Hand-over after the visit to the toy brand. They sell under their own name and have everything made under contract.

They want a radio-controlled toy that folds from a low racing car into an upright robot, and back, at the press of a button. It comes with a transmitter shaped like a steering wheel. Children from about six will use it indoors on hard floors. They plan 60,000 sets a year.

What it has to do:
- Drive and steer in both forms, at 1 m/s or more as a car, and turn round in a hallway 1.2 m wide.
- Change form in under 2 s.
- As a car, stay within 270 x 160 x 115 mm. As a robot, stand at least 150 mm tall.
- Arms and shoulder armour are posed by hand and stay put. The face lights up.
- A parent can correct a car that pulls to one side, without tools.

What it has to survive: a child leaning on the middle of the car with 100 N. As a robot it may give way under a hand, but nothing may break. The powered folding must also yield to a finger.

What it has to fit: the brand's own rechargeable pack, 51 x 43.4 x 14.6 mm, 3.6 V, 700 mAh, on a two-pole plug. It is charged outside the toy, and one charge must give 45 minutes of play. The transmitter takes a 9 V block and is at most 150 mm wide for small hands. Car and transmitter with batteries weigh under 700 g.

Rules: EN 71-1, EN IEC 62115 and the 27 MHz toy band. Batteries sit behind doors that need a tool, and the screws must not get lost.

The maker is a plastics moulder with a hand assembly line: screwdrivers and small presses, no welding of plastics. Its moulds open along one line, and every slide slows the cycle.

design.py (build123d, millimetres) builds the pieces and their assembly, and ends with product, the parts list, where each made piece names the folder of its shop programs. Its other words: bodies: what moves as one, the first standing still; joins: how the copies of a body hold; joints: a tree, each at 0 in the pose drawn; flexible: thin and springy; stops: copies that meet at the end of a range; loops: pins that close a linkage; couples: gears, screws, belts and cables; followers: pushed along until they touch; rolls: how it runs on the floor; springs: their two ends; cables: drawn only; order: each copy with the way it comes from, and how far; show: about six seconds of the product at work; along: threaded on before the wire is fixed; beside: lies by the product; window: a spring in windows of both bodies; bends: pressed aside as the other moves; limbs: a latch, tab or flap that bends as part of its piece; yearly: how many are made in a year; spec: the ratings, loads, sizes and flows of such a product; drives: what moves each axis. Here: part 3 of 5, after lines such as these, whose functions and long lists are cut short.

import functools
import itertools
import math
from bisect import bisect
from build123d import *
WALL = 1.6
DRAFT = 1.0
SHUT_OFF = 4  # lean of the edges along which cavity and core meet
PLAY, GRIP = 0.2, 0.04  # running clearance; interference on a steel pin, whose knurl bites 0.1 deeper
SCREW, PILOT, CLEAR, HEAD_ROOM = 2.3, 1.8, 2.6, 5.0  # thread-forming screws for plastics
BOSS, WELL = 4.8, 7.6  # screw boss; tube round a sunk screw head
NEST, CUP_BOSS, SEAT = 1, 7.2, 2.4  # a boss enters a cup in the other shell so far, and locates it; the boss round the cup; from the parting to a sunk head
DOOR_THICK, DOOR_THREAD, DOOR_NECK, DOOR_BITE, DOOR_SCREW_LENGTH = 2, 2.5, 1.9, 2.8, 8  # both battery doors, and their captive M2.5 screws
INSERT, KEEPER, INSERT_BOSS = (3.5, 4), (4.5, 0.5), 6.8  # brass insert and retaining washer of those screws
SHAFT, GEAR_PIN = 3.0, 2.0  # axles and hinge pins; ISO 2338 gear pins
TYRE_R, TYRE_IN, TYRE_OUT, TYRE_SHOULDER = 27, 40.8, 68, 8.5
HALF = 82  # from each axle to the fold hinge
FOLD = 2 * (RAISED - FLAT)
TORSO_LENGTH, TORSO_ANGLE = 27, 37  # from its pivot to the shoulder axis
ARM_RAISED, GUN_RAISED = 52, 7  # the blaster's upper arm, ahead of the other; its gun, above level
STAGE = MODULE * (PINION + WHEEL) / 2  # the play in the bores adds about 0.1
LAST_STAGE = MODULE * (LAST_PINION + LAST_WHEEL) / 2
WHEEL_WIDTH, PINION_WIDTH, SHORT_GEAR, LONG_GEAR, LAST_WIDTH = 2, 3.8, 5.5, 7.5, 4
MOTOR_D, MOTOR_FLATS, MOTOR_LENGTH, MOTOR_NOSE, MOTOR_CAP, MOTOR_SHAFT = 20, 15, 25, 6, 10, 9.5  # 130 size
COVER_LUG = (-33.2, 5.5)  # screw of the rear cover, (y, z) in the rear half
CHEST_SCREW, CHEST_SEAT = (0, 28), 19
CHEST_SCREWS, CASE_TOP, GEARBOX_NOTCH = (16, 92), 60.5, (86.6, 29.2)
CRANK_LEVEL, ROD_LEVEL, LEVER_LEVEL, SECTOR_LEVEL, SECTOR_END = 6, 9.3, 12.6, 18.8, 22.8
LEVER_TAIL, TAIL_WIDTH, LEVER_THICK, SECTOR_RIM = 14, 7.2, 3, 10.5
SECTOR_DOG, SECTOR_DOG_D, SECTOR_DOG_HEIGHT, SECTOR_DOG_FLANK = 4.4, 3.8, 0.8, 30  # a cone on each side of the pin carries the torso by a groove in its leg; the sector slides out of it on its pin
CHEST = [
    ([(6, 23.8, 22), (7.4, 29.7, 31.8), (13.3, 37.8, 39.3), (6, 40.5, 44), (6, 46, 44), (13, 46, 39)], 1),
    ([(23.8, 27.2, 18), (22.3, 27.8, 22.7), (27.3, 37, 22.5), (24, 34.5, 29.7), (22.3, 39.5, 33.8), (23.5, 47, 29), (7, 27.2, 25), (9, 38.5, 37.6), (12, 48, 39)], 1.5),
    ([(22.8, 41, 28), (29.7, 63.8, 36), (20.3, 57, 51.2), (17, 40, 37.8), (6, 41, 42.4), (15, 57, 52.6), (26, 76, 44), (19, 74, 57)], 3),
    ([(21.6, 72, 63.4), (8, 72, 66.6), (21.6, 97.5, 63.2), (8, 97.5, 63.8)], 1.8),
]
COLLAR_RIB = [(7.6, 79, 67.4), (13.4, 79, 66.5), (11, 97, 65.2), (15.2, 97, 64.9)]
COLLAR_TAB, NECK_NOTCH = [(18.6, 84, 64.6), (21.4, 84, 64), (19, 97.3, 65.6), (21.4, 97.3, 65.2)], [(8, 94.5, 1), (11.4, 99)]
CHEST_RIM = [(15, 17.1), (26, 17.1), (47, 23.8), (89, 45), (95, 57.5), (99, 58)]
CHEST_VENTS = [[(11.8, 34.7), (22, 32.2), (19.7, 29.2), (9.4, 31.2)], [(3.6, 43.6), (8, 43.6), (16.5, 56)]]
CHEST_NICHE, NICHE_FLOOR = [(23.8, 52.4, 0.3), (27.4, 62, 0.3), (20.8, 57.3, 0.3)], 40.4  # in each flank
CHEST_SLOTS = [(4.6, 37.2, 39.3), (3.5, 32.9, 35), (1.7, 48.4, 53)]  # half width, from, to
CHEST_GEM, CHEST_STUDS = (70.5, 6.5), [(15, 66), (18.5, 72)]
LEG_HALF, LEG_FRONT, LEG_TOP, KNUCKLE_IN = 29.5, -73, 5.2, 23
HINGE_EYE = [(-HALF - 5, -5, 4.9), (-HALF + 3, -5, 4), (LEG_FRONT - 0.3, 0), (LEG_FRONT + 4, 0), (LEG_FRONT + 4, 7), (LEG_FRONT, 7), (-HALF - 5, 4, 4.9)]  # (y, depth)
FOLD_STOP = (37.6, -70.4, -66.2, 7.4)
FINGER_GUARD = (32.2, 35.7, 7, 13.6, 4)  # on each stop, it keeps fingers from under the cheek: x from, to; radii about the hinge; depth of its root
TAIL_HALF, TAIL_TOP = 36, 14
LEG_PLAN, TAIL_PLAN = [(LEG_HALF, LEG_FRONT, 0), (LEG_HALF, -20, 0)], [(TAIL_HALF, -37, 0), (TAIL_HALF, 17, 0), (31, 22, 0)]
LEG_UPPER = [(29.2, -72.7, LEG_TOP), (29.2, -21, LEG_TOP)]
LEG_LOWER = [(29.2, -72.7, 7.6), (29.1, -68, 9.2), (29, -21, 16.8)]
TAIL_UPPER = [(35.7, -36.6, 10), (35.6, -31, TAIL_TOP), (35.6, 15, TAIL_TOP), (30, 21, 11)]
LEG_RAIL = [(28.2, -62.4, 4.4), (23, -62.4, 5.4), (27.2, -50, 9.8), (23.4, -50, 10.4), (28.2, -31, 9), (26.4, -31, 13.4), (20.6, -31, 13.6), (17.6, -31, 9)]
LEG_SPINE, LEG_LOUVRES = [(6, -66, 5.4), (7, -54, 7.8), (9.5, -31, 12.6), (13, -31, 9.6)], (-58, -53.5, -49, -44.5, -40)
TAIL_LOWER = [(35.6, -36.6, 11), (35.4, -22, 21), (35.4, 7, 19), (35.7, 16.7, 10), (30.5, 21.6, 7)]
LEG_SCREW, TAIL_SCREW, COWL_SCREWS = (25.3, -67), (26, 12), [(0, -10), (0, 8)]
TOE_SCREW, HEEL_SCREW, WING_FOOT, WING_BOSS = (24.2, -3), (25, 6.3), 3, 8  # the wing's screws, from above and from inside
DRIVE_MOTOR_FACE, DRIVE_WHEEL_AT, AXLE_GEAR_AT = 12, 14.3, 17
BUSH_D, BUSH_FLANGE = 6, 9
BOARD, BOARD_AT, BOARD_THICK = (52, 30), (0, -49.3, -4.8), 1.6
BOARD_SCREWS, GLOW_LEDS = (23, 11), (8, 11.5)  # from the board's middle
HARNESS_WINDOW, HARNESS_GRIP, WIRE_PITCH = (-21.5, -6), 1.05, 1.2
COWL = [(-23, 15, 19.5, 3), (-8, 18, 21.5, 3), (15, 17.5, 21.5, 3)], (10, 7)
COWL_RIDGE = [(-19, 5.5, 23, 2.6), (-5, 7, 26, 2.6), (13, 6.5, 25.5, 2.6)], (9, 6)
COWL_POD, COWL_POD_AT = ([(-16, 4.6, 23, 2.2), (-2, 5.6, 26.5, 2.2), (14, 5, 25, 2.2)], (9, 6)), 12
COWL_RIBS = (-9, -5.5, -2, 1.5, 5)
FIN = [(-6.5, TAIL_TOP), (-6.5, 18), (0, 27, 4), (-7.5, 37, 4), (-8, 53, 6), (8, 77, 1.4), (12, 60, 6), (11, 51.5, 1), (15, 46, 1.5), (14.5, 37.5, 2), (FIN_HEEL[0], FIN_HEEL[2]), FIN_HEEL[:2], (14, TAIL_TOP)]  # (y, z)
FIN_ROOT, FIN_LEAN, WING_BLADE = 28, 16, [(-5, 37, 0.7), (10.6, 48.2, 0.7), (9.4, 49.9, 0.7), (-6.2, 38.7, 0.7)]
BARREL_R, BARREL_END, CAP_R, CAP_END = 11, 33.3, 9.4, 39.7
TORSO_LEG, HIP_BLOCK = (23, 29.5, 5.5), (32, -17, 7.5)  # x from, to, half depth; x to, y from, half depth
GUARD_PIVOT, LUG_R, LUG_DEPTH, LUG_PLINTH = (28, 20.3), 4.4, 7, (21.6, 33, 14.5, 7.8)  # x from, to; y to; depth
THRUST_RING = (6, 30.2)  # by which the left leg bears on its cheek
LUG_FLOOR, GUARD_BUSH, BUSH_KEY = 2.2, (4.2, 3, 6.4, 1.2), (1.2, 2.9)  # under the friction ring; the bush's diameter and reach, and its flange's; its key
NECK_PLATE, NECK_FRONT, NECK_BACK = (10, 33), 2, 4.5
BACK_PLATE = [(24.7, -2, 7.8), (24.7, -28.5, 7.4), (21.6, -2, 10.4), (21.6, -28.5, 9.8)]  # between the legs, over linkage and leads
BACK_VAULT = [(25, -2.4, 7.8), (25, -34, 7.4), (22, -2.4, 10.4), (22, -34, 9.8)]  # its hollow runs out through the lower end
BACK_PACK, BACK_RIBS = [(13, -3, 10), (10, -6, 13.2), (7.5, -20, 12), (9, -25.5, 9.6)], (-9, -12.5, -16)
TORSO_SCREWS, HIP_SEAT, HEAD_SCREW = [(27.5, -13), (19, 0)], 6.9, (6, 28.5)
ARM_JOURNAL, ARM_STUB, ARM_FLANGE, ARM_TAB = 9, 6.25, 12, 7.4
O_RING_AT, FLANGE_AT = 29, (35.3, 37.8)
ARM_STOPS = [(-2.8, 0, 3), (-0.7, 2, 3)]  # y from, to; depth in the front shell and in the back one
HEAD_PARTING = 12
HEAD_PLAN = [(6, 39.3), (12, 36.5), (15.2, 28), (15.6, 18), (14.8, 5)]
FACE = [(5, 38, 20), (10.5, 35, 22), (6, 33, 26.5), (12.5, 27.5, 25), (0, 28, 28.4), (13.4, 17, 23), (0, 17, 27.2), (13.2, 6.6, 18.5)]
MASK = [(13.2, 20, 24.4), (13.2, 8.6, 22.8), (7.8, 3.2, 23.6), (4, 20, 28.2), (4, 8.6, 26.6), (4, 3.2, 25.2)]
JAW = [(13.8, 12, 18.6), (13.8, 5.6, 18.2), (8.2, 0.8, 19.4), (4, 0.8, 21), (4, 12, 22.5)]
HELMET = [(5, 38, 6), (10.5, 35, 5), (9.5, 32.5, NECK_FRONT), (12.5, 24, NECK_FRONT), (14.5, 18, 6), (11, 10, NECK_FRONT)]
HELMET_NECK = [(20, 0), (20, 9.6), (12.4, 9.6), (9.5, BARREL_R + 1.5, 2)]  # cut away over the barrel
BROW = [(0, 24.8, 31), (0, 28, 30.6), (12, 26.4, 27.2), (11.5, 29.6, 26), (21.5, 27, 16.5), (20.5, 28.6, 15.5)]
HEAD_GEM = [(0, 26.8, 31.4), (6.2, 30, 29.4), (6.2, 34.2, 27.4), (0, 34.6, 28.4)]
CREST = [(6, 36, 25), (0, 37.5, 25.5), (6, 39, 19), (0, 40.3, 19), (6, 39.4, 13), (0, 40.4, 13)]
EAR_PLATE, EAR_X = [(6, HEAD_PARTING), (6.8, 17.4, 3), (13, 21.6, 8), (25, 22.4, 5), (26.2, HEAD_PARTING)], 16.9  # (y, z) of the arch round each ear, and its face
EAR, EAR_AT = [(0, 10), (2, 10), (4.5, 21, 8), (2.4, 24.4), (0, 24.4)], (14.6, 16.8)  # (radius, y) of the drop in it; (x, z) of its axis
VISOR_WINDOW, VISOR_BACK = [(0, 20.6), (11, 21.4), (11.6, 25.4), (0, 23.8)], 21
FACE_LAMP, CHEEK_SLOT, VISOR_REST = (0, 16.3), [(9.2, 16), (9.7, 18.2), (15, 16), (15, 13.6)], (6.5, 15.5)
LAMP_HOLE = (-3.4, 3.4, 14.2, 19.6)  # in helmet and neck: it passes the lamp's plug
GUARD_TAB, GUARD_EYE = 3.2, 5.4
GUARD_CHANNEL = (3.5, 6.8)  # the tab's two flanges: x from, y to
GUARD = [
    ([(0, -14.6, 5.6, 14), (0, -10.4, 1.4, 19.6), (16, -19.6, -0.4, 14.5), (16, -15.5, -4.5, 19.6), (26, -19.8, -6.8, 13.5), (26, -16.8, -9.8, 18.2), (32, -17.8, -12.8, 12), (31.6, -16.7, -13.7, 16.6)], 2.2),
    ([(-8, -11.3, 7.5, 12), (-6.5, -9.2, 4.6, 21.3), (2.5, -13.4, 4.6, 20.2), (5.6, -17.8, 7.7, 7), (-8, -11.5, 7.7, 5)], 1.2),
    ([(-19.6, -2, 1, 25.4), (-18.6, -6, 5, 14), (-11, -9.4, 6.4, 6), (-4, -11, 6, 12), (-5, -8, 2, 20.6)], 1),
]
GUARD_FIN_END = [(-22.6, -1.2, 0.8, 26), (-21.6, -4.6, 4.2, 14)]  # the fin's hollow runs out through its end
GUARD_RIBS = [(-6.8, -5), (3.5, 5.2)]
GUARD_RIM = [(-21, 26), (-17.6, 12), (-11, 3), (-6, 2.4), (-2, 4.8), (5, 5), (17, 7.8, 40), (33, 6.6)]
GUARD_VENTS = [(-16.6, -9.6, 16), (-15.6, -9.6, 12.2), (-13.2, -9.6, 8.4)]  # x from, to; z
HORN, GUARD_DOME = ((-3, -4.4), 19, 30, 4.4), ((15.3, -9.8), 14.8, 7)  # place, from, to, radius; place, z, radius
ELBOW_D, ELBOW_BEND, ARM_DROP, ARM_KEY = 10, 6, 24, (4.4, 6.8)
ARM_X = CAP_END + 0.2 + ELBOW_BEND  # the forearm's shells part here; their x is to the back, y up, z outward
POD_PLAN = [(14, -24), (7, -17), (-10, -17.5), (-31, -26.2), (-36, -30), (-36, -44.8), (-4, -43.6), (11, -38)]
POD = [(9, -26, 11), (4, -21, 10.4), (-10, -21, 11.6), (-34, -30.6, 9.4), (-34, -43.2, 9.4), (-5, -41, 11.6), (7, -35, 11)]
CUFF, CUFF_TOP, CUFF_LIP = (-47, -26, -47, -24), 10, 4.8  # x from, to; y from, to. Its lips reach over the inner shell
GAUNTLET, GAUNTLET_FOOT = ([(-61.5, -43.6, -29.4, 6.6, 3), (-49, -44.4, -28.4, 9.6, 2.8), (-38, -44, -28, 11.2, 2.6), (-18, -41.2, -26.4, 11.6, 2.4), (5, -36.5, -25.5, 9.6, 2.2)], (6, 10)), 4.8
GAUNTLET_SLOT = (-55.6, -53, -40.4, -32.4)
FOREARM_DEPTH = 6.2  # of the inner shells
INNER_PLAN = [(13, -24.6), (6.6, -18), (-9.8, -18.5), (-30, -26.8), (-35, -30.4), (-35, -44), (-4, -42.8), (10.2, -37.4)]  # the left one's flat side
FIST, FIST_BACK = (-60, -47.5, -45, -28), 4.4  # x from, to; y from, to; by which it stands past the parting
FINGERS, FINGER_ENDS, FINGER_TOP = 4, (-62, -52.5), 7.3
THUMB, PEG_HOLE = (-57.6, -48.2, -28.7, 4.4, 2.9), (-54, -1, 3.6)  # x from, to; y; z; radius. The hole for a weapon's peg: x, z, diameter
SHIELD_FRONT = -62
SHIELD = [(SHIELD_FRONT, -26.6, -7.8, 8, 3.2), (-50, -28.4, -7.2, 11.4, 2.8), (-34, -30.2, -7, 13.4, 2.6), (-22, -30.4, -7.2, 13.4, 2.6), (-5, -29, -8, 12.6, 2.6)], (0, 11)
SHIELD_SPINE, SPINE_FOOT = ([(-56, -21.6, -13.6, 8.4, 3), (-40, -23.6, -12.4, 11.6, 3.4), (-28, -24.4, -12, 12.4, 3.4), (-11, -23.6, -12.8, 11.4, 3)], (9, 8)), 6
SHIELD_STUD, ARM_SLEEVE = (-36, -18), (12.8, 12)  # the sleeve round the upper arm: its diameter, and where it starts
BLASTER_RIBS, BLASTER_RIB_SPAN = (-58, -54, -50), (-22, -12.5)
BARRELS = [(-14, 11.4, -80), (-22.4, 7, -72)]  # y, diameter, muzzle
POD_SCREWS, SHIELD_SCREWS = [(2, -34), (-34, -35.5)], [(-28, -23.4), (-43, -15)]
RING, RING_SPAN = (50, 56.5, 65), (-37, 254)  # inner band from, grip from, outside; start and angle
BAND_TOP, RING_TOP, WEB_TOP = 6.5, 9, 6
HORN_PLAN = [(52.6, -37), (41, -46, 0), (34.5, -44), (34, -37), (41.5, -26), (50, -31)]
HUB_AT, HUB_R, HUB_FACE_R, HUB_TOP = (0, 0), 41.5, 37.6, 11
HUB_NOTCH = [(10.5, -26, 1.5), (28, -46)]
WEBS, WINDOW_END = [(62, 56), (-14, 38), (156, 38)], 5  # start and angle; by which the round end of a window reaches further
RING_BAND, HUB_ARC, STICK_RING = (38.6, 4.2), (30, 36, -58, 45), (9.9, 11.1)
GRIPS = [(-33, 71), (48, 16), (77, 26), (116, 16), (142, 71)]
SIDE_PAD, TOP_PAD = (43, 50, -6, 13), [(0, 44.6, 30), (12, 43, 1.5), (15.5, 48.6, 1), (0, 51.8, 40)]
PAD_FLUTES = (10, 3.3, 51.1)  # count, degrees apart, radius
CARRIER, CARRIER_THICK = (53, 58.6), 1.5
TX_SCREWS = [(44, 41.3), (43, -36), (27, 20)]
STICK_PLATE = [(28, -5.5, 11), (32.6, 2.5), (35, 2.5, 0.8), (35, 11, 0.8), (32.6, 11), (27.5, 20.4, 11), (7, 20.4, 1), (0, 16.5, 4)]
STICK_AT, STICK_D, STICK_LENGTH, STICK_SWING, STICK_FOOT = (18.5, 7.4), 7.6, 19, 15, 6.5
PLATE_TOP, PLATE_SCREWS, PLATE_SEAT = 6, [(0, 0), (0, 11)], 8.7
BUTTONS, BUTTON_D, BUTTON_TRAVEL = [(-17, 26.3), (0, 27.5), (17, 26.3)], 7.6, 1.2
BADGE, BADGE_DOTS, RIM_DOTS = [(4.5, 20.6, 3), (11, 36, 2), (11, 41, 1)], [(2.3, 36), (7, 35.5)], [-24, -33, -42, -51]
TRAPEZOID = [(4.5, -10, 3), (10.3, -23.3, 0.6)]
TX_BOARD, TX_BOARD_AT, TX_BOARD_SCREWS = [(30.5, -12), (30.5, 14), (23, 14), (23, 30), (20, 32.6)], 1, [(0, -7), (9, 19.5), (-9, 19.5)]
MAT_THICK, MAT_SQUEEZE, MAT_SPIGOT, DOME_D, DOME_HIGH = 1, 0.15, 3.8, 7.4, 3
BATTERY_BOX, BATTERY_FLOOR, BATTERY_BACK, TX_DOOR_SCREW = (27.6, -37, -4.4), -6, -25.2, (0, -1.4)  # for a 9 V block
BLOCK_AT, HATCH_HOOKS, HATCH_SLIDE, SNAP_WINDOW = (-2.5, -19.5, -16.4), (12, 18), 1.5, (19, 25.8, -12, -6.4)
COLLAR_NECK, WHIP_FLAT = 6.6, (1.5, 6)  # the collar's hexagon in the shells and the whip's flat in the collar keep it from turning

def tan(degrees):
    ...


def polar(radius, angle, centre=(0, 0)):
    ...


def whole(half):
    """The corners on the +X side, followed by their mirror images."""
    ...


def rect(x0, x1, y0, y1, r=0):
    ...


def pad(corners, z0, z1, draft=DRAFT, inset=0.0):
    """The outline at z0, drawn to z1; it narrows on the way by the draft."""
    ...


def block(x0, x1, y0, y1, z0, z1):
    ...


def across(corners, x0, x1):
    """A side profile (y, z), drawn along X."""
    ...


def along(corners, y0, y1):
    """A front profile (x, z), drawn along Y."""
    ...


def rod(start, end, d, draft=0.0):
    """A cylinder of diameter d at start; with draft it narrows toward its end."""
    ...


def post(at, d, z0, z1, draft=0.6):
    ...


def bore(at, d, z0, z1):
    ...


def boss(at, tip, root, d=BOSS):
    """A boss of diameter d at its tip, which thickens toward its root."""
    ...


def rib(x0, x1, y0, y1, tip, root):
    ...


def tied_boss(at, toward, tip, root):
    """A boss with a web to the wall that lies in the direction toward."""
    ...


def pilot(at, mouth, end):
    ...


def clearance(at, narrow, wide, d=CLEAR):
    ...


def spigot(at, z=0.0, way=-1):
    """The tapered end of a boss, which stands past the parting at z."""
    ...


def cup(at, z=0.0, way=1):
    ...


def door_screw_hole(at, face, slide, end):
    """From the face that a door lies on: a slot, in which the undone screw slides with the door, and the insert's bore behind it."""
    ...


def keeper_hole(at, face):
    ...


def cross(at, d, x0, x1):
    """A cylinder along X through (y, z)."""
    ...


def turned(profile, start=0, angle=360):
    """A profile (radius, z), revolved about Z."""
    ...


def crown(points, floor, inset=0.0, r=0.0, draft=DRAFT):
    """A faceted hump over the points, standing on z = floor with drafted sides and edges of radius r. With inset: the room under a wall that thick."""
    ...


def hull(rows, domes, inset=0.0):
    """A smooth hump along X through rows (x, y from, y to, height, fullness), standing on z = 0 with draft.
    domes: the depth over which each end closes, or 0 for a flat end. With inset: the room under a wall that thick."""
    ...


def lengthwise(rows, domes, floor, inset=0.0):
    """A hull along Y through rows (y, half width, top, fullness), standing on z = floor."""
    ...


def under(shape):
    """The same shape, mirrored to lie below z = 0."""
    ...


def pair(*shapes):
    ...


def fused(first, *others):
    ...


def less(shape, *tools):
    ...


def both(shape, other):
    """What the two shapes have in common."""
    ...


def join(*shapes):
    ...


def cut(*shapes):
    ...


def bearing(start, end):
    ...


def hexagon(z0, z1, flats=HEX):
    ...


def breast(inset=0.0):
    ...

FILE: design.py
def make_chest():
    x, y = CHEST_SCREWS
    gem_y, gem = CHEST_GEM
    with BuildPart() as chest:
        join(*(crown(whole(points), 10, r=r) for points, r in CHEST), breast())
        join(crown(whole([(0, gem_y - gem, 67.4), (gem - 1, gem_y, 69.3), (0, gem_y + gem, 70.5), (0, gem_y, 71.2)]), 62), *pair(crown(COLLAR_RIB, 60), crown(COLLAR_TAB, 60, r=0.6)))
        bar = pad(rect(0, math.dist(*CHEST_STUDS), -0.8, 0.8), 61, 70).rotate(Axis.Z, bearing(*CHEST_STUDS)).translate(CHEST_STUDS[0])
        join(*pair(both(bar, breast().translate((0, 0, 0.6))), *(both(post(at, 5.6, 61, 70, 6), breast().translate((0, 0, 1.1))) for at in CHEST_STUDS)))
        room = fused(*(crown(whole(points), 9, WALL, r) for points, r in CHEST), breast(WALL))
        cut(less(room, boss(CHEST_SCREW, CHEST_SEAT, 40, WELL), *pair(boss((x, y), CASE_TOP, 75, WELL), pad(CHEST_NICHE, 52, NICHE_FLOOR - 1.3, 0.6, -1.4))))
        cut(across([*CHEST_RIM, (99, 0), (15, 0)], -40, 40), post(CHEST_SCREW, WELL + 0.5, CHEST_SEAT, 10, -1), pad(rect(-3, 3, 22, 27), CHEST_SEAT, 10, -1))
        cut(pad(whole(NECK_NOTCH), 50, 70, -1), *pair(pad(CHEST_NICHE, NICHE_FLOOR, 52, -1)))
        cut(*pair(*(pad(vent, 15, 70, -0.6, 0.15) for vent in CHEST_VENTS)), *(pad(rect(-half, half, y0, y1), 25, 70, -0.6, 0.15) for half, y0, y1 in CHEST_SLOTS))
        cut(post(CHEST_SCREW, HEAD_ROOM, CHEST_SEAT + WALL, 45, -1), bore(CHEST_SCREW, CLEAR, 0, 45), *pair(post((x, y), HEAD_ROOM, CASE_TOP + 1.4, 80, -1), bore((x, y), CLEAR, 50, 80)))
    return chest.part


# ---------------------------------------------------------------- Rear half


def rear_shell(leg, tail, leg_boss, tail_boss):
    """One shell of the rear half, with its motor seats and bearings; it stands on z = 0."""
    face, motor, lay = DRIVE_MOTOR_FACE, -LAST_STAGE - STAGE, -LAST_STAGE
    back, gear_end = face - MOTOR_LENGTH - PLAY, DRIVE_WHEEL_AT + LONG_GEAR
    body = lambda inset: fused(crown(whole(LEG_PLAN + leg), -1 if inset else 0, inset, 2.5), crown(whole(TAIL_PLAN + tail), -1 if inset else 0, inset, 4))
    seats = [
        rib(face + PLAY, face + 1.6, motor - 6, motor + 6, 0, 25),
        rib(back - 1.4, back, motor - 3.5, motor + 3.5, 0, 25),
        rib(-1, 0.3, motor - 9.3, motor + 9.5, 0, 25),
        rib(face - 1.2, DRIVE_WHEEL_AT - 0.4, lay - 2.3, lay + 2.3, 0, 25),
        rib(gear_end + 0.4, gear_end + 3.4, lay - 2.3, lay + 2.3, 0, 25),
        rib(LEVER_LEVEL - 1.7, LEVER_LEVEL + 4.7, LEG_FRONT, -HALF + LEVER_TAIL + 0.2, 0, 25),
        *pair(rib(TAIL_HALF - 4, TAIL_HALF, -4.5, 4.5, 0, 25), leg_boss, boss(TAIL_SCREW, 0, 25, tail_boss)),
    ]
    bores = [
        cross((motor, 0), MOTOR_NOSE + 0.05, face - 1, face + 3),
        cross((motor, 0), MOTOR_CAP + 0.05, back - 3, back + 1),
        both(cross((motor, 0), MOTOR_D + 0.1, -3, 3), pad(rect(-4, 4, motor - MOTOR_FLATS / 2 - 0.15, motor + MOTOR_FLATS / 2 + 0.15), -1, 11, 0.6)),
        cross((lay, 0), GEAR_PIN, DRIVE_WHEEL_AT - 2.55, DRIVE_WHEEL_AT + 9.55),
        cross((0, 0), BUSH_D + PLAY, -40, 40),
        pad(rect(LEVER_LEVEL - 0.1, LEVER_LEVEL + 3.1, -90, -HALF + LEVER_TAIL + 1), TAIL_WIDTH / 2 + 0.02, -1, -SHUT_OFF),
        block(*HARNESS_WINDOW, -80, LEG_FRONT + 2.5, -1, HARNESS_GRIP / 2),
    ]
    return body(0), less(body(WALL), *seats), bores


def make_rear_upper():
    outside, room, bores = rear_shell(LEG_UPPER, TAIL_UPPER, boss(LEG_SCREW, 0, 25, CUP_BOSS), BOSS)
    y, z = COVER_LUG
    humps = lambda points, inset: crown(points, 2 - inset, inset, 1)
    spine = humps(whole(LEG_SPINE), 0)
    with BuildPart() as shell:
        join(outside, spine, *pair(humps(LEG_RAIL, 0)))
        join(*(both(spine.translate((0, 0, 0.7)), pad(rect(-5.4, 5.4, at - 1.1, at + 1.1), 4.5, 15)) for at in LEG_LOUVRES))
        hollows = [both(hollow, pad(rect(-40, 40, -70, -34.6), 0, 15)) for hollow in (humps(whole(LEG_SPINE), WALL), *pair(humps(LEG_RAIL, WALL)))]
        cut(less(fused(room, *hollows), *pair(boss(TOE_SCREW, 6, 25), rib(TAIL_HALF - 7.6, TAIL_HALF, y - 4, y + 2.3, z - 2.4, 25))))
        join(*pair(spigot(TAIL_SCREW)))
        cut(*pair(clearance(LEG_SCREW, 0, 10), cup(LEG_SCREW), pilot(TAIL_SCREW, -NEST, 10), bore(HEEL_SCREW, CLEAR, 10, 20)))
        cut(*bores, *pair(pilot(TOE_SCREW, TAIL_TOP, 5), rod((TAIL_HALF + 1, y, z), (TAIL_HALF - 6.5, y, z), PILOT + 0.06, 0.55)), *(bore(at, CLEAR, 10, 20) for at in COWL_SCREWS))
    return shell.part


def on_board(x, y):
    return (BOARD_AT[0] + x, BOARD_AT[1] + y)


def make_rear_lower():
    outside, room, bores = rear_shell(LEG_LOWER, TAIL_LOWER, tied_boss(LEG_SCREW, 0, 0, 25), WELL)
    x, y = BOARD_SCREWS
    eye = [both(pad(rect(KNUCKLE_IN, LEG_HALF - 0.3, -95, LEG_FRONT + 3), 0, z, 0.6), across(HINGE_EYE, 0, 40)) for z in (8, -6)]
    reach, y0, y1, depth = FOLD_STOP
    stop = both(pad(rect(LEG_HALF - 1.2, reach, y0, y1), 0, depth), along([(20, -1), (reach + 1, -1), (reach + 1, 2), (LEG_HALF - 1, depth), (20, depth)], -90, 0))
    x0, x1, r0, r1, root = FINGER_GUARD
    turn = FOLD + 2  # so that its tip never leaves the hollow cheek
    bend = lambda r: [(r - HALF, root), (r - HALF, -r * tan(turn / 2), r - 0.1), polar(r, -turn, (-HALF, 0))]
    guard = [both(pad(rect(x0, x1, -HALF, r1 + 1 - HALF), 0, z, 0.6), across([*bend(r1), *bend(r0)[::-1]], 0, 40)) for z in (8, -14)]
    with BuildPart() as shell:
        join(outside, *pair(*eye, stop, *guard))
        cut(cross((-HALF, 0), SHAFT + PLAY, -40, 40), *pair(pad(rect(KNUCKLE_IN + 1.5, LEG_HALF - 1.8, -HALF + 3.4, LEG_FRONT - 2.3), -6, 4.3, 0.6)))
        cut(less(room, *pair(boss(on_board(x, y), -BOARD_AT[2], 25), boss(on_board(x + 1.5, -y - 2), -BOARD_AT[2], 25, 2.4))))
        join(*pair(spigot(LEG_SCREW)))
        cut(*bores, *pair(pilot(LEG_SCREW, -NEST, 7.6), clearance(TAIL_SCREW, 0, 5), cup(TAIL_SCREW), post(TAIL_SCREW, HEAD_ROOM, SEAT, 30, -0.6), pilot(on_board(x, y), -BOARD_AT[2], 11.5), bore(on_board(*GLOW_LEDS), 3.4, 8, 20)))
        mirror(about=Plane.XY, mode=Mode.REPLACE)
    return shell.part


def make_axle_bush():
    with BuildPart() as bush:
        join(bore((0, 0), BUSH_FLANGE, TAIL_HALF + PLAY, TAIL_HALF + 1.7), post((0, 0), BUSH_D, TAIL_HALF + PLAY, TAIL_HALF - 4.2, 0.55), post((0, 0), BUSH_D, TAIL_HALF + 1.7, TYRE_IN - 0.3))
        cut(clearance((0, 0), TAIL_HALF, 20, SHAFT + 0.15), clearance((0, 0), TAIL_HALF, 50, SHAFT + 0.15))
    return bush.part


def make_cowl():
    pods = lambda inset: pair(lengthwise(*COWL_POD, TAIL_TOP, inset).translate((COWL_POD_AT, 0)))
    ridge = lengthwise(*COWL_RIDGE, TAIL_TOP)
    with BuildPart() as cowl:
        join(lengthwise(*COWL, TAIL_TOP), ridge, *pods(0))
        join(*(both(ridge.translate((0, 0, 0.7)), pad(rect(-4.6, 4.6, y - 0.9, y + 0.9), 21, 28)) for y in COWL_RIBS))
        cut(less(fused(lengthwise(*COWL, TAIL_TOP, WALL), lengthwise(*COWL_RIDGE, TAIL_TOP, WALL), *pods(WALL)), *(boss(at, TAIL_TOP, 30) for at in COWL_SCREWS)))
        cut(*(pilot(at, TAIL_TOP, TAIL_TOP + 8) for at in COWL_SCREWS))
    return cowl.part


def wing_holes():
    return pair(bore(TOE_SCREW, CLEAR, TAIL_TOP - 1, TAIL_TOP + WING_FOOT + 0.1), pilot(HEEL_SCREW, TAIL_TOP - 1, TAIL_TOP + WING_BOSS - 1.2))


def make_wing():
    fin_x = lambda z: FIN_ROOT + (z - TAIL_TOP) * tan(FIN_LEAN)
    drawn = lambda corners, *ends: [Plane.XZ * pad(corners, -2, -y, 0.6) for y in ends]
    (toe, _), (heel, _), (x, y) = FIN[0], FIN[-1], HEEL_SCREW
    with BuildPart() as wing:
        blank = fused(*drawn([(fin_x(10), 10), (fin_x(10) + 2.8, 10), (fin_x(80) + 2.4, 80), (fin_x(80), 80)], -10, 22))
        join(*pair(both(blank, across(FIN, 0, 60))))
        join(both(across(WING_BLADE, -50, 50), along(whole([(fin_x(30) + 1, 30), (fin_x(60) + 1, 60)]), -10, 30)))
        join(*pair(*drawn(rect(TOE_SCREW[0] - 4.5, FIN_ROOT + 2, TAIL_TOP - 1, TAIL_TOP + WING_FOOT + 0.05), toe + 0.2, heel - 0.2)))
        join(*pair(*drawn([(x - 3, TAIL_TOP), (FIN_ROOT + 1, TAIL_TOP), (fin_x(TAIL_TOP + WING_BOSS) + 1, TAIL_TOP + WING_BOSS), (x - 3, TAIL_TOP + WING_BOSS, 1.5)], y + 3)))
        cut(block(-40, 40, -20, 20, 0, TAIL_TOP), *wing_holes())
    return wing.part


def make_receiver_board():
    x, y = BOARD_SCREWS
    with BuildPart() as board:
        with BuildSketch():
            Rectangle(*BOARD)
            with Locations((x, y), (-x, y)):
                Circle(CLEAR / 2, mode=Mode.SUBTRACT)
        extrude(amount=BOARD_THICK)
    return board.part

# ---------------------------------------------------------------- Torso, head and arms


def torso_body(inset=0.0):
    """Half of the shoulder barrel with its two legs, standing on z = 0."""
    x0, x1, depth = TORSO_LEG
    floor, low = -1 if inset else 0, -TORSO_LENGTH - depth + inset
    barrel = lambda r, end: both(cross((0, 0), 2 * (r - inset), -45, 45), pad(rect(-end, end, -15, 15), floor, 15, inset=inset))
    leg = both(pad(rect(x0, x1, -40, -4), floor, 9, inset=inset), across([(low, -2), (low, depth - inset, depth - inset - 0.1), (0, depth - inset), (0, -2)], 0, 40))
    hip = pad(rect(x0 + 0.3, HIP_BLOCK[0], HIP_BLOCK[1], -2, 1), floor, HIP_BLOCK[2] - inset, inset=inset)
    return fused(barrel(BARREL_R, BARREL_END), barrel(CAP_R, CAP_END), *pair(leg, hip))


def torso_seats(stop):
    """The ribs round the friction rings, and the stops that the arms' tabs meet."""
    return pair(rib(O_RING_AT - 2.2, O_RING_AT + 2.2, -7, 12, 0, 15), rib(FLANGE_AT[0] - 0.1, CAP_END, *stop, 15))


def dog_groove():
    """In the left leg, along the parting and out through its foot: the sector's two cones bear on its flanks, clear of its floor."""
    half = SECTOR_DOG_D / 2 + 0.01
    reach = SECTOR_DOG + half + PLAY
    plan = rect(-TORSO_LENGTH - 2 * reach, reach - TORSO_LENGTH, -half, half, half - 0.1)
    return Plane.YZ * pad(plan, SECTOR_END, SECTOR_END + SECTOR_DOG_HEIGHT + 0.1, 90 - SECTOR_DOG_FLANK)


def torso_bores():
    return [
        *pair(cross((0, 0), ARM_JOURNAL + PLAY, FLANGE_AT[1], 45), cross((0, 0), ARM_STUB + PLAY, O_RING_AT - 4, O_RING_AT + 3), cross((0, 0), ARM_STUB + 2.4, O_RING_AT - 1, O_RING_AT + 1)),
        *pair(cross((0, 0), ARM_FLANGE + 0.4, FLANGE_AT[0] - 1, FLANGE_AT[1] + 0.1)),
        cross((-TORSO_LENGTH, 0), SHAFT + 0.1, -45, 45),
        dog_groove(),
    ]


def thrust_ring():
    return both(cross((-TORSO_LENGTH, 0), THRUST_RING[0], TORSO_LEG[1] - 1, THRUST_RING[1]), block(0, 40, -40, 0, 0, 9))


def make_torso_front():
    x, y = GUARD_PIVOT
    half, top = NECK_PLATE
    with BuildPart() as shell:
        join(torso_body(), pad(rect(-half, half, 5, top, 3), 0, NECK_FRONT), *pair(pad([(x - LUG_R - 0.6, 4), (x + LUG_R + 0.6, 4), (x + LUG_R, y + LUG_R, LUG_R - 0.2), (x - LUG_R, y + LUG_R, LUG_R - 0.2)], 0, LUG_DEPTH)))
        join(thrust_ring(), *pair(pad(rect(*LUG_PLINTH[:2], 4, LUG_PLINTH[2], 0.8), 0, LUG_PLINTH[3])))
        cut(less(torso_body(WALL), *torso_seats(ARM_STOPS[0]), *pair(*(boss(at, 0, 15) for at in TORSO_SCREWS))), *pair(pad(rect(x - 2.6, x + 1.8, BARREL_R + 0.5, y - 4.5, 0.8), -1, LUG_DEPTH - WALL)))
        join(*pair(spigot(TORSO_SCREWS[1])))
        cut(*torso_bores(), pad(rect(*LAMP_HOLE, 0.6), -1, 5, 0), *pair(cup(HEAD_SCREW, NECK_FRONT, -1)))
        cut(*pair(pilot(TORSO_SCREWS[0], 0, HIP_BLOCK[2] - 1.2), pilot(TORSO_SCREWS[1], -NEST, BARREL_R - 1.5), bore(HEAD_SCREW, CLEAR, -1, 5), bore(GUARD_PIVOT, GUARD_BUSH[0] + PLAY, -1, 10), post(GUARD_PIVOT, GUARD_BUSH[2] + PLAY, LUG_FLOOR, 10, -0.6)))
    return shell.part


def make_torso_back():
    half, top = NECK_PLATE
    gap, pack = TORSO_LEG[0], lambda inset: crown(whole(BACK_PACK), 7 - inset, inset, 1)
    with BuildPart() as shell:
        join(torso_body(), pad(rect(-half, half, 5, top, 3), 0, NECK_BACK), thrust_ring(), crown(whole(BACK_PLATE), 0, r=1.5), pack(0))
        join(*(both(pack(0).translate((0, 0, 0.6)), pad(rect(-6, 6, y - 0.9, y + 0.9), 10, 15)) for y in BACK_RIBS))
        vault = crown(whole(BACK_VAULT), -1, WALL, 1.5 * WALL)
        vault = less(fused(both(vault, pad(rect(-gap, gap, -40, 5), -0.5, 15, 0.6)), pack(WALL)), rib(-30, 30, -BARREL_R - 0.05, WALL - BARREL_R + 0.05, 0, 15))
        room = fused(torso_body(WALL), pad(rect(-half, half, 3, top, 3), -1, NECK_BACK - WALL, inset=WALL), *vault.solids())
        cut(less(room, *torso_seats(ARM_STOPS[1]), *pair(boss(TORSO_SCREWS[0], 0, 15), boss(TORSO_SCREWS[1], 0, 15, WELL), boss(HEAD_SCREW, 0, 15))))
        cut(*torso_bores(), *pair(*(clearance(at, 0, 12) for at in [*TORSO_SCREWS, HEAD_SCREW]), post(TORSO_SCREWS[0], HEAD_ROOM, HIP_SEAT, 15, -0.6), post(TORSO_SCREWS[1], HEAD_ROOM, SEAT, 15, -0.6), cup(TORSO_SCREWS[1])), block(-14, -9, -12, -8, -1, 2.4))
        mirror(about=Plane.XY, mode=Mode.REPLACE)
    return shell.part


def head_half(points, inset=0.0):
    return crown(whole([(*p, HEAD_PARTING) for p in HEAD_PLAN] + points), HEAD_PARTING - (1 if inset else 0), inset, 5)


def make_face():
    mask = lambda inset: [crown(whole(points), HEAD_PARTING - (1 if inset else 0), inset, 0.5) for points in (MASK, JAW)]
    plate = both(across(EAR_PLATE, 12, 20), pad(rect(0, EAR_X, 0, 30), HEAD_PARTING, 30, 4))
    ear = both(turned(EAR, 180).rotate(Axis.X, -90).translate((EAR_AT[0], 0, EAR_AT[1])), block(EAR_X - 0.8, 30, 0, 30, 0, 30))
    with BuildPart() as face:
        join(head_half(FACE), *mask(0))
        join(*pair(both(crown(BROW, HEAD_PARTING), block(0, 30, 0, 50, 0, 50)), plate, ear), crown(whole(HEAD_GEM), HEAD_PARTING), crown(whole(CREST), HEAD_PARTING))
        cut(less(fused(head_half(FACE, WALL), *mask(WALL)), *pair(boss(HEAD_SCREW, HEAD_PARTING, 40), boss(VISOR_REST, VISOR_BACK + 1.5, 40, 2.4))))
        join(*pair(spigot(HEAD_SCREW, HEAD_PARTING)))
        cut(pad(whole(VISOR_WINDOW), VISOR_BACK - 1, 40, 0.55, -0.15), bore(FACE_LAMP, 3.6, 20, 40), *pair(pilot(HEAD_SCREW, HEAD_PARTING - NEST, 24)))
        cut(*pair(pad(CHEEK_SLOT, VISOR_BACK + 1, 40, -3)))
    return face.part


def make_helmet():
    points, back = [(x, y, 2 * HEAD_PARTING - z) for x, y, z in HELMET], 2 * HEAD_PARTING - NECK_FRONT
    with BuildPart() as helmet:
        join(head_half(points))
        cut(less(head_half(points, WALL), *pair(boss(HEAD_SCREW, HEAD_PARTING, 40, CUP_BOSS))))
        join(*pair(boss(VISOR_REST, 2 * HEAD_PARTING - VISOR_BACK, back - 1, 2.6), boss(HEAD_SCREW, back, back - 1), spigot(HEAD_SCREW, back, 1)))
        cut(*pair(clearance(HEAD_SCREW, HEAD_PARTING, 30), cup(HEAD_SCREW, HEAD_PARTING)), pad(rect(*LAMP_HOLE, 0.6), 15, 30, 0))
        mirror(about=Plane.XY.offset(HEAD_PARTING), mode=Mode.REPLACE)
        cut(pad(whole(HELMET_NECK), 0, 20, 0.6))
    return helmet.part


def make_visor():
    with BuildPart() as visor:
        join(both(pad(whole(VISOR_WINDOW), VISOR_BACK, 30, 0.6), head_half(FACE)), pad(rect(-8.2, 8.2, FACE_LAMP[1] - 3.4, 22.5, 1.5), VISOR_BACK, VISOR_BACK + 1.5))
        cut(bore(FACE_LAMP, 3.1, 20, 30))
    return visor.part


def guard_holes():
    """The vents in the fin and the keyed hole for the pivot bush, all open to the front."""
    vents = [Plane.XZ * pad(rect(x0, x1, z, z + 2, 0.6), 12, 1, 0.6) for x0, x1, z in GUARD_VENTS]
    width, reach = BUSH_KEY
    return [*vents, fused(rod((0, -1, 0), (0, GUARD_TAB + 0.5, 0), GUARD_BUSH[0] + 0.1), block(-width / 2 - 0.05, width / 2 + 0.05, -1, GUARD_TAB + 0.5, 0, reach + 0.1))]


def make_guard_left():
    hump = lambda points, r, inset: crown([(x, y, z) for x, *ys, z in points for y in ys], -5 if inset else -4, inset, r)
    horn_at, z0, z1, horn_r = HORN
    dome_at, dome_z, dome_r = GUARD_DOME
    gap, flange = GUARD_CHANNEL
    channel = whole([(GUARD_EYE, 0), (GUARD_EYE, flange), (gap, flange), (gap, GUARD_TAB)])
    with BuildPart() as guard:
        join(*(hump(points, r, 0) for points, r in GUARD))
        join(turned([(0, z0), (horn_r, z0), (horn_r - 0.6, z0 + 6, 9), (1.4, z1, 1.6), (0, z1)]).translate(horn_at))
        join(turned([(0, dome_z + 3), (dome_r - 1.5, dome_z + 3), (dome_r - 4.5, dome_z + dome_r, 5), (0, dome_z + dome_r)]).translate(dome_at))
        tab = pad(channel, 0, 30, -0.6)
        fin, fin_r = GUARD[2]
        room = fused(*(hump(points, r, 1.5) for points, r in GUARD[:2]), hump(GUARD_FIN_END + fin[2:], fin_r, 1.5), post(horn_at, 4.8, z0 - 2, z1 - 3.5, 10))
        cut(less(room, tab, *(rib(*span, -25, 20, 8, 30) for span in GUARD_RIBS)))
        cut(less(along([*GUARD_RIM, (33, -10), (-21, -10)], -25, 20), tab))
        join(both(pad(channel, 0, -6, 0.6), rod((0, -1, 0), (0, flange + 1, 0), 2 * GUARD_EYE - 0.1)))
        cut(*guard_holes())
    return guard.part


def make_guard_right():
    with BuildPart() as guard:
        join(make_guard_left().mirror(Plane.YZ))
    return guard.part


def make_guard_bush():
    """It goes through the guard and the lug from behind; the pivot screw seats on its end, and squeezes the friction ring."""
    d, reach, flange, thick = GUARD_BUSH
    with BuildPart() as bush:
        join(bore((0, 0), flange, -GUARD_TAB - thick, -GUARD_TAB), bore((0, 0), d, -GUARD_TAB, reach))
        join(block(-BUSH_KEY[0] / 2, BUSH_KEY[0] / 2, 0, BUSH_KEY[1], -GUARD_TAB, -0.4))
        cut(pilot((0, 0), reach, -GUARD_TAB - thick))
    return bush.part


def make_upper_arm_left():
    start, r = ARM_X - ELBOW_BEND, ELBOW_D / 2
    drafted = lambda corners, shape: [both(shape, pad(corners, 0, z, 0.6)) for z in (9, -9)]
    with BuildPart() as arm:
        with BuildLine() as path:
            RadiusArc((start, 0), (ARM_X, -ELBOW_BEND), ELBOW_BEND)
            Line((ARM_X, -ELBOW_BEND), (ARM_X, -ARM_DROP))
        with BuildSketch(Plane.YZ.offset(start)):
            Circle(r)
        sweep(path=path.wire())
        join(cross((0, 0), ARM_JOURNAL, FLANGE_AT[1] - 0.5, start), cross((0, 0), ARM_STUB, O_RING_AT - 3.5, FLANGE_AT[0] + 0.5))
        join(*drafted(rect(*FLANGE_AT, -9, 9), fused(cross((0, 0), ARM_FLANGE, 30, 45), block(30, 45, -ARM_TAB, 0, -1.3, 1.3))))
        join(*(pad(rect(ARM_X - ARM_KEY[0], ARM_X + ARM_KEY[0], -ARM_DROP - 1.8, -ARM_DROP + 0.1), 0, z, 0.6) for z in (ARM_KEY[1], -ARM_KEY[1])))
        cut(pad([(start + 1, 2.4), (ARM_X + 2.4, 2.4, ELBOW_BEND + 1), (ARM_X + 2.4, 1.5 - ARM_DROP), (ARM_X - 2.4, 1.5 - ARM_DROP), (ARM_X - 2.4, -2.4, 2.4), (start + 1, -2.4)], -6, 2.2))
        cut(rod((20, 0, 0), (start - 2, 0, 0), 3, 0.55))
    return arm.part


def make_upper_arm_right():
    with BuildPart() as arm:
        join(make_upper_arm_left().mirror(Plane.YZ))
    return arm.part


def arm_socket():
    """The ribs that hold the upper arm's key, and the room for arm and key."""
    ribs = [rib(-8.4, 8.4, y0, y1, 0, 25) for y0, y1 in ((-ARM_DROP + 0.15, -ARM_DROP + 1.5), (-ARM_DROP - 3.3, -ARM_DROP - 1.95))] + [rib(x, x + 1.4, -ARM_DROP - 3, -ARM_DROP + 1, 0, 25) for x in (-8.4, 7)]
    return ribs, [rod((0, -5, 0), (0, -ARM_DROP - 0.5, 0), ELBOW_D + 0.1), pad(rect(-6.95, 6.95, -ARM_DROP - 1.9, -ARM_DROP + 0.15), -1, ARM_KEY[0] + 0.1, 0.6)]


def forearm_half(outside, room, spots, well, turn=0):
    """A forearm shell on z = 0, with its screw bosses and half of the socket for the upper arm, which enters it at the angle turn."""
    ribs, bores = ([shape.rotate(Axis.Z, turn) for shape in shapes] for shapes in arm_socket())
    with BuildPart() as shell:
        join(*outside)
        cut(less(room, *ribs, *(boss(at, 0, 25, well) for at in spots)))
        cut(*bores)
    return shell.part


def slab(x0, x1, y0, y1, floor, top, inset=0.0, r=0.0):
    """A square hump with round edges."""
    return crown([(x, y, top) for x in (x0, x1) for y in (y0, y1)], floor - (1 if inset else 0), inset, r)


def make_pod():
    x0, x1, y0, y1 = CUFF
    elbow = lambda inset: crown([(*p, 0) for p in POD_PLAN] + POD, -1 if inset else 0, inset, 5)
    plate = lambda inset: hull(*GAUNTLET, inset).translate((0, 0, GAUNTLET_FOOT))
    room = fused(elbow(WALL), slab(*CUFF, 0, CUFF_TOP, WALL), less(plate(WALL), rib(x0 - 0.1, x0 + WALL, -50, -20, 0, 25)))
    with BuildPart() as pod:
        join(forearm_half([elbow(0), slab(*CUFF, 0, CUFF_TOP, r=1.2), plate(0)], room, POD_SCREWS, BOSS), *(spigot(at) for at in POD_SCREWS))
        join(*(pad(rect(x0 - 0.1, x1 - 5, y - 0.7, y + 0.7), 0, -CUFF_LIP, 0.6) for y in (y0 + 0.6, y1 - 0.6)))
        cut(*(pilot(at, -NEST, 10) for at in POD_SCREWS), pad(rect(*GAUNTLET_SLOT, 0.8), GAUNTLET_FOOT, 25, -1))
    return pod.part


def sunk_screws(spots):
    return [hole for at in spots for hole in (bore(at, CLEAR, -1, 5), cup(at), post(at, HEAD_ROOM, SEAT, 15, -0.6))]


def peg_hole():
    x, z, d = PEG_HOLE
    return rod((x, FIST[3] - 3, z), (x, FIST[3] + 2, z), d, -1)


def make_fist():
    x0, x1, y0, y1 = FIST
    pitch, (tip, root, y, z, r) = (y1 - y0) / FINGERS, THUMB
    elbow = lambda inset: crown([(*p, 0) for p in POD_PLAN] + [(*p, FOREARM_DEPTH) for p in INNER_PLAN], -1 if inset else 0, inset, 2)
    wrist = lambda inset: slab(CUFF[0] + 1.6, CUFF[1], CUFF[2] + 2, CUFF[3] - 2, 0, FOREARM_DEPTH - 0.3, inset, 1.2)
    hand = lambda inset: slab(x0, x1, y0 + 0.3, y1 - 0.3, -FIST_BACK, FOREARM_DEPTH, inset, 1.6)
    with BuildPart() as fist:
        join(forearm_half([elbow(0), wrist(0)], fused(elbow(WALL), wrist(WALL)), POD_SCREWS, WELL))
        join(hand(0), slab(x1 - 1, CUFF[0] + 2.6, y0 + 3, y1 - 2.5, 0, FOREARM_DEPTH - 2))
        join(*(slab(*FINGER_ENDS, y0 + k * pitch - 0.1, y0 + (k + 1) * pitch + 0.1, -FIST_BACK, FINGER_TOP, r=1.9) for k in range(FINGERS)))
        join(turned([(0, tip), (r, tip, r - 0.1), (r, root, 1), (0, root)]).rotate(Axis.Y, 90).translate((0, y, z)))
        cut(hand(WALL), *sunk_screws(POD_SCREWS), peg_hole())
        mirror(about=Plane.XY, mode=Mode.REPLACE)
    return fist.part


def arm_sleeve():
    d, start = ARM_SLEEVE
    return both(rod((0, -start, 0), (0, -ARM_DROP, 0), d), pad(rect(-9, 9, -ARM_DROP + 1, -start - 0.1), 0, 9)).rotate(Axis.Z, GUN_RAISED - ARM_RAISED)


def make_shield():
    spine = lambda inset: hull(*SHIELD_SPINE, inset).translate((0, 0, SPINE_FOOT))
    with BuildPart() as shield:
        join(forearm_half([hull(*SHIELD), spine(0), arm_sleeve()], fused(hull(*SHIELD, WALL), spine(WALL)), SHIELD_SCREWS, BOSS, GUN_RAISED - ARM_RAISED))
        join(post(SHIELD_STUD, 4.6, 17.2, 19.4, 10), *(spigot(at) for at in SHIELD_SCREWS))
        cut(*(pilot(at, -NEST, 9) for at in SHIELD_SCREWS))
        mirror(about=Plane.XY, mode=Mode.REPLACE)
    return shield.part


def muzzles():
    return [rod((muzzle - 1, y, 0), (SHIELD_FRONT - 2, y, 0), d - 4.4, 0.6) for y, d, muzzle in BARRELS]


def make_blaster():
    rows, domes = SHIELD
    front, body = SHIELD_FRONT, lambda inset: hull([(x, y0, y1, FOREARM_DEPTH, 6) for x, y0, y1, *_ in rows], domes, inset)
    with BuildPart() as blaster:
        join(forearm_half([body(0), arm_sleeve()], body(WALL), SHIELD_SCREWS, WELL, GUN_RAISED - ARM_RAISED))
        join(*(slab(x - 1, x + 1, *BLASTER_RIB_SPAN, FOREARM_DEPTH - 1, FOREARM_DEPTH + 0.5, r=0.5) for x in BLASTER_RIBS))
        ahead = fused(*(pad(rect(-90, front - 0.2, -30, 5), 0, z, 0.6) for z in (9, -9)))
        join(*(both(rod((front, y, 0), (muzzle, y, 0), d, 1.5), ahead) for y, d, muzzle in BARRELS), block(BARRELS[1][2] + 2, front - 0.2, BARRELS[1][0], BARRELS[0][0], -1.4, 1.4))
        join(*(both(rod((front + 1, y, 0), (front - 1, y, 0), d - 0.4), block(-99, 0, -99, 9, 0, 20)) for y, d, _ in BARRELS))
        y, d, muzzle = BARRELS[0]
        join(*(rod((x, y, 0), (x - 2, y, 0), d + 0.6) for x in (muzzle + 6, muzzle + 14)))
        cut(*sunk_screws(SHIELD_SCREWS), *muzzles())
    return blaster.part


# ---------------------------------------------------------------- Transmitter


def rim_section(r0, r1, top, corner, inset=0.0):
    floor = -1 if inset else 0
    return [(r0 + inset, floor), (r0 + inset + 0.2, top - inset, max(corner - inset, 0.4)), (r1 - inset - 0.2, top - inset, max(corner - inset, 0.4)), (r1 - inset, floor)]


def sector(start, angle, top, inset=0.0, reach=80, draft=DRAFT):
    """A drafted slice of the wheel."""
    return pad([polar(20, start), *(polar(reach, start + angle * k / 3) for k in range(4)), polar(20, start + angle)], -1, top, draft, inset)


def wheel_body(inset=0.0, notch_draft=-DRAFT):
    """Half of the transmitter's wheel, hub and spokes, standing on z = 0."""
    r0, r1, r2 = RING
    floor = -1 if inset else 0
    hub = turned([(0, floor), (HUB_R - inset, floor), (HUB_R - 0.3 - inset, 7.5 - inset, 2 - inset), (HUB_FACE_R + 1 - inset, 8.2 - inset), (HUB_FACE_R - inset, HUB_TOP - inset, 0.8), (0, HUB_TOP - inset)]).translate(HUB_AT)
    ring = [both(turned(rim_section(*section, inset), -90), sector(*RING_SPAN, 12, inset, 100)) for section in ((r0, r1 + 3.5, BAND_TOP, 2.4), (r1 - 0.4, r2, RING_TOP, 4))]
    horn = crown([(x, y, 0) for x, y, *_ in HORN_PLAN] + [(50, -35.5, 9.4), (40, -42.5, 7), (37, -39, 7), (43, -29, 8)], floor, inset, 3.4)
    if inset:
        horn = less(horn, sector(*RING_SPAN, 12, 0, 100, -DRAFT))
    webs = []
    for start, angle in WEBS:
        ends = [post(polar((HUB_R + r0) / 2, turn), r0 - HUB_R + 0.6 + 2 * inset, -1, 9, -DRAFT) for turn in (start - WINDOW_END, start + angle + WINDOW_END)]
        webs.append(less(both(sector(start - WINDOW_END, angle + 2 * WINDOW_END, WEB_TOP - inset, 1.5 * inset), turned([(36, floor), (r0 + 3, floor), (r0 + 3, 9), (36, 9)])), *ends))
    return fused(less(hub, pad(whole(HUB_NOTCH), -1, 15, notch_draft, -inset)), *ring, *pair(horn), *webs)


def grip_pads(inset, z0, z1):
    return [*pair(pad(rect(*SIDE_PAD, 3), z0, z1, inset=inset)), pad(whole(TOP_PAD), z0, z1, inset=inset)]


def sticks():
    """Place and turn of the drive stick and of the steering stick."""
    return [((-STICK_AT[0], STICK_AT[1]), 90), (STICK_AT, 0)]


def at_sticks(shape):
    return [shape.rotate(Axis.Z, turn).translate(at) for at, turn in sticks()]


def key_spots():
    return [polar(STICK_FOOT, turn + half, at) for at, turn in sticks() for half in (0, 180)] + BUTTONS


def whip_hole():
    return Rot(-90, 0, 0) * hexagon(RING[2] - 6, RING[2] + 2, COLLAR_NECK + 0.1)


def make_transmitter_front():
    board_top = TX_BOARD_AT + BOARD_THICK
    mat_top = board_top + MAT_THICK - MAT_SQUEEZE
    with BuildPart() as shell:
        join(wheel_body(), pad(whole(BADGE), 5, HUB_TOP + 1.2, 8), *(post(at, 12.2, HUB_TOP - 3, HUB_TOP + 2, 12) for at in BUTTONS))
        join(*pair(*(post(at, 1.8, HUB_TOP + 1, HUB_TOP + 1.8, 20) for at in BADGE_DOTS), *(post(polar(27, angle, HUB_AT), 1.8, HUB_TOP - 0.2, HUB_TOP + 0.6, 20) for angle in RIM_DOTS)))
        r0, r1, start, angle = HUB_ARC
        join(*pair(both(turned([(r0, HUB_TOP - 0.5), (r0 + 0.3, HUB_TOP + 0.5), (r1 - 0.3, HUB_TOP + 0.5), (r1, HUB_TOP - 0.5)]), sector(start, angle, 15))))
        bands = (turned(rim_section(RING[0] + 0.5, RING[1] + 3, BAND_TOP + 0.5, 2.4)), turned(rim_section(RING[1] - 0.1, RING[2] - 0.4, RING_TOP + 0.5, 3.6)))
        join(*pair(*(both(band, sector(*RING_BAND, 15)) for band in bands)))
        bosses = [*pair(tied_boss(TX_SCREWS[0], 43, CARRIER_THICK, 15), tied_boss(TX_SCREWS[1], 53, 0, 15), tied_boss(TX_SCREWS[2], 37, 0, 15)), *at_sticks(rib(-3, 3, -8.3, 8.3, HUB_TOP - 3, 15))]
        bosses += [fused(boss(at, mat_top, 15, BOSS + 0.6), boss(at, board_top, 15, MAT_SPIGOT)) for at in TX_BOARD_SCREWS] + [boss(at, PLATE_SEAT, 15) for at in PLATE_SCREWS]
        cut(less(wheel_body(WALL), *bosses))
        join(*pair(*(spigot(at) for at in TX_SCREWS[1:])))
        cut(*(less(sector(*span, 15, -0.65, draft=SHUT_OFF), post((0, 0), 2 * RING[1], -2, 16, 1)) for span in GRIPS), *grip_pads(-0.2, 2, 12), pad(whole(TRAPEZOID), HUB_TOP - 0.5, 15, -10))
        cut(*at_sticks(pad(rect(-10, 10, -4.1, 4.1), 7, 15, -1)), *at_sticks(rod((0, -6.8, HUB_TOP), (0, 6.8, HUB_TOP), SHAFT + PLAY)), *(clearance(at, 8, 15, BUTTON_D + 0.3) for at in BUTTONS))
        cut(*(bore(at, CLEAR, 8, 15) for at in PLATE_SCREWS), *(pilot(at, board_top, HUB_TOP - 1) for at in TX_BOARD_SCREWS), *pair(pilot(TX_SCREWS[0], CARRIER_THICK, 7), pilot(TX_SCREWS[1], -NEST, 6.8), pilot(TX_SCREWS[2], -NEST, 9)))
    return shell.part


def make_transmitter_back():
    half, y0, y1 = BATTERY_BOX
    door_boss, insert_top = INSERT_BOSS / 2, BATTERY_BACK + DOOR_BITE + INSERT[1]
    box = lambda inset, z0, z1, draft: pad(rect(-half, half, y0, y1, 2.5), z0, z1, draft, inset)
    with BuildPart() as shell:
        join(wheel_body(notch_draft=DRAFT), box(0, -BATTERY_FLOOR, -BATTERY_BACK, 0.6), rib(-door_boss, door_boss, y1 - 1, TX_DOOR_SCREW[1] + door_boss + 0.6, -BATTERY_BACK, 10))
        cut(less(pad(rect(-half, half, y0 - 1, y1), -1, -BATTERY_FLOOR, 0.6, -0.1), post(HUB_AT, 2 * HUB_R - 1, -1, 7, -0.6)))
        cut(less(wheel_body(WALL), box(0, -BATTERY_FLOOR, 15, -0.6), *pair(*(boss(at, 0, 15, WELL) for at in TX_SCREWS))))
        cut(less(box(WALL, WALL - BATTERY_FLOOR, 30, -0.55), *pair(rib(6, 7.2, y0, BLOCK_AT[1] - 13.6, -BATTERY_BACK - 2, 0))), whip_hole(), pad(rect(*SNAP_WINDOW), 0, 10, 0))
        cut(*(under(hole) for hole in door_screw_hole(TX_DOOR_SCREW, BATTERY_BACK, (0, HATCH_SLIDE), insert_top)), under(clearance(TX_DOOR_SCREW, insert_top, 0, INSERT[0] + PLAY)), *pair(*(cup(at) for at in TX_SCREWS[1:])))
        cut(*pair(*(hole for at in TX_SCREWS for hole in (bore(at, CLEAR, -1, 5), post(at, HEAD_ROOM, SEAT, 15, -0.6)))), *pair(tx_door_slot().mirror(Plane.XY)))
        mirror(about=Plane.XY, mode=Mode.REPLACE)
    return shell.part


def tx_door_slot():
    return block(HATCH_HOOKS[0] - 0.2, HATCH_HOOKS[1] + 0.2, BATTERY_BOX[1] - 30, BATTERY_BOX[1] + 2.2, BATTERY_BACK + 1.2, BATTERY_BACK + 2.6)


def make_transmitter_door():
    half, y0, y1 = BATTERY_BOX
    y, edge = TX_DOOR_SCREW[1], y0 + WALL + 0.1
    with BuildPart() as door:
        join(pad(whole([(half - 0.2, edge, 1), (half - 0.2, y1 - 0.2, 2.3), (3.6, y1 - 0.2), (3.6, y + 4, 2)]), BATTERY_BACK, BATTERY_BACK - DOOR_THICK))
        join(*pair(across([(edge + 1.2, BATTERY_BACK - 0.5), (edge, BATTERY_BACK - 0.5), (edge, BATTERY_BACK + 1.3), (edge - 1.4, BATTERY_BACK + 1.3), (edge - 1.4, BATTERY_BACK + 2.5), (edge + 1.2, BATTERY_BACK + 2.5)], *HATCH_HOOKS)))
        cut(*keeper_hole(TX_DOOR_SCREW, BATTERY_BACK))
    return door.part


def make_grips():
    _, r1, r2 = RING
    count, apart, radius = PAD_FLUTES
    hoop = lambda inset: turned(rim_section(r1 + 0.2, r2 + 0.2, RING_TOP + 0.3, 4, inset))
    with BuildPart() as grips:
        join(*(both(hoop(0), sector(*span, 15, -0.45, draft=SHUT_OFF)) for span in GRIPS), *grip_pads(0, 0, WEB_TOP + 1.2))
        join(turned([(CARRIER[0], 0), (CARRIER[1], 0), (CARRIER[1], CARRIER_THICK), (CARRIER[0], CARRIER_THICK)], GRIPS[0][0] + 2, 176 - 2 * GRIPS[0][0]))
        join(*pair(block(SIDE_PAD[1] - 1, CARRIER[0] + 1, -2, 7, 0, CARRIER_THICK), post(TX_SCREWS[0], 5.2, 0, CARRIER_THICK)), block(-6, 6, 49.9, CARRIER[0] + 1, 0, CARRIER_THICK))
        cut(*(both(hoop(1.5), sector(*span, 15, 1.05, draft=SHUT_OFF)) for span in GRIPS), *grip_pads(1.5, -1, WEB_TOP - 0.3), whip_hole(), *pair(bore(TX_SCREWS[0], CLEAR, -1, 5)))
        cut(*(post(polar(radius, 90 + apart * (k - (count - 1) / 2)), 2, WEB_TOP + 0.3, RING_TOP, -5) for k in range(count)))
    return grips.part


def make_stick_plate():
    top = HUB_TOP + PLATE_TOP
    with BuildPart() as plate:
        join(pad(whole(STICK_PLATE), HUB_TOP, top, 6), *at_sticks(turned([(STICK_RING[0], top), (STICK_RING[0] + 0.3, top + 0.5), (STICK_RING[1] - 0.3, top + 0.5), (STICK_RING[1], top)])))
        seats = at_sticks(rib(-3, 3, -8.3, 8.3, HUB_TOP, top))
        cut(less(pad(whole(STICK_PLATE), HUB_TOP, top - 1.5, 6, 1.5), *at_sticks(post((0, 0), 19, HUB_TOP + 2.4, top, -30)), *seats, *(boss(at, HUB_TOP, top) for at in PLATE_SCREWS)))
        cut(*at_sticks(post((0, 0), 14.5, top - 2.1, top + 1, -50)))
        cut(*at_sticks(pad(rect(-6.6, 6.6, -4.1, 4.1, 2), HUB_TOP - 1, top + 1, -1)))
        cut(*at_sticks(rod((0, -6.8, HUB_TOP), (0, 6.8, HUB_TOP), SHAFT + PLAY)), *(pilot(at, HUB_TOP, top - 0.8) for at in PLATE_SCREWS))
    return plate.part


def make_stick():
    """Origin on its pivot; it rocks about y."""
    foot = TX_BOARD_AT + BOARD_THICK + MAT_THICK + DOME_HIGH - HUB_TOP - 0.2
    with BuildPart() as stick:
        join(both(rod((0, -5, 0), (0, 5, 0), 11.6), pad(rect(-7, 7, -3.9, 3.9), 0, 7)), turned([(0, 0), (STICK_D / 2 - 0.1, 0), (STICK_D / 2 - 0.4, STICK_LENGTH, 3), (0, STICK_LENGTH)]))
        join(pad(rect(-9, 9, -3.9, 3.9, 1), 0, -1.8), *pair(pad(rect(STICK_FOOT - 1.3, STICK_FOOT + 1.3, -2, 2, 1), -1, foot)), rod((0, -6.5, 0), (0, 6.5, 0), SHAFT))
        cut(post((0, 0), 4.4, -2, STICK_LENGTH - 2.4, 1))
    return stick.part


def make_button():
    flange = HUB_TOP - WALL
    stem = TX_BOARD_AT + BOARD_THICK + MAT_THICK + DOME_HIGH - 0.2
    with BuildPart() as button:
        join(turned([(0, stem), (2, stem), (2.1, flange - 1.2), (4.4, flange - 1.2), (4.4, flange), (BUTTON_D / 2, flange), (BUTTON_D / 2 - 0.1, HUB_TOP + 3.6, 1.2), (0, HUB_TOP + 3.6)]))
        cut(post((0, 0), 2.2, stem - 1, HUB_TOP + 2, 0.6))
    return button.part
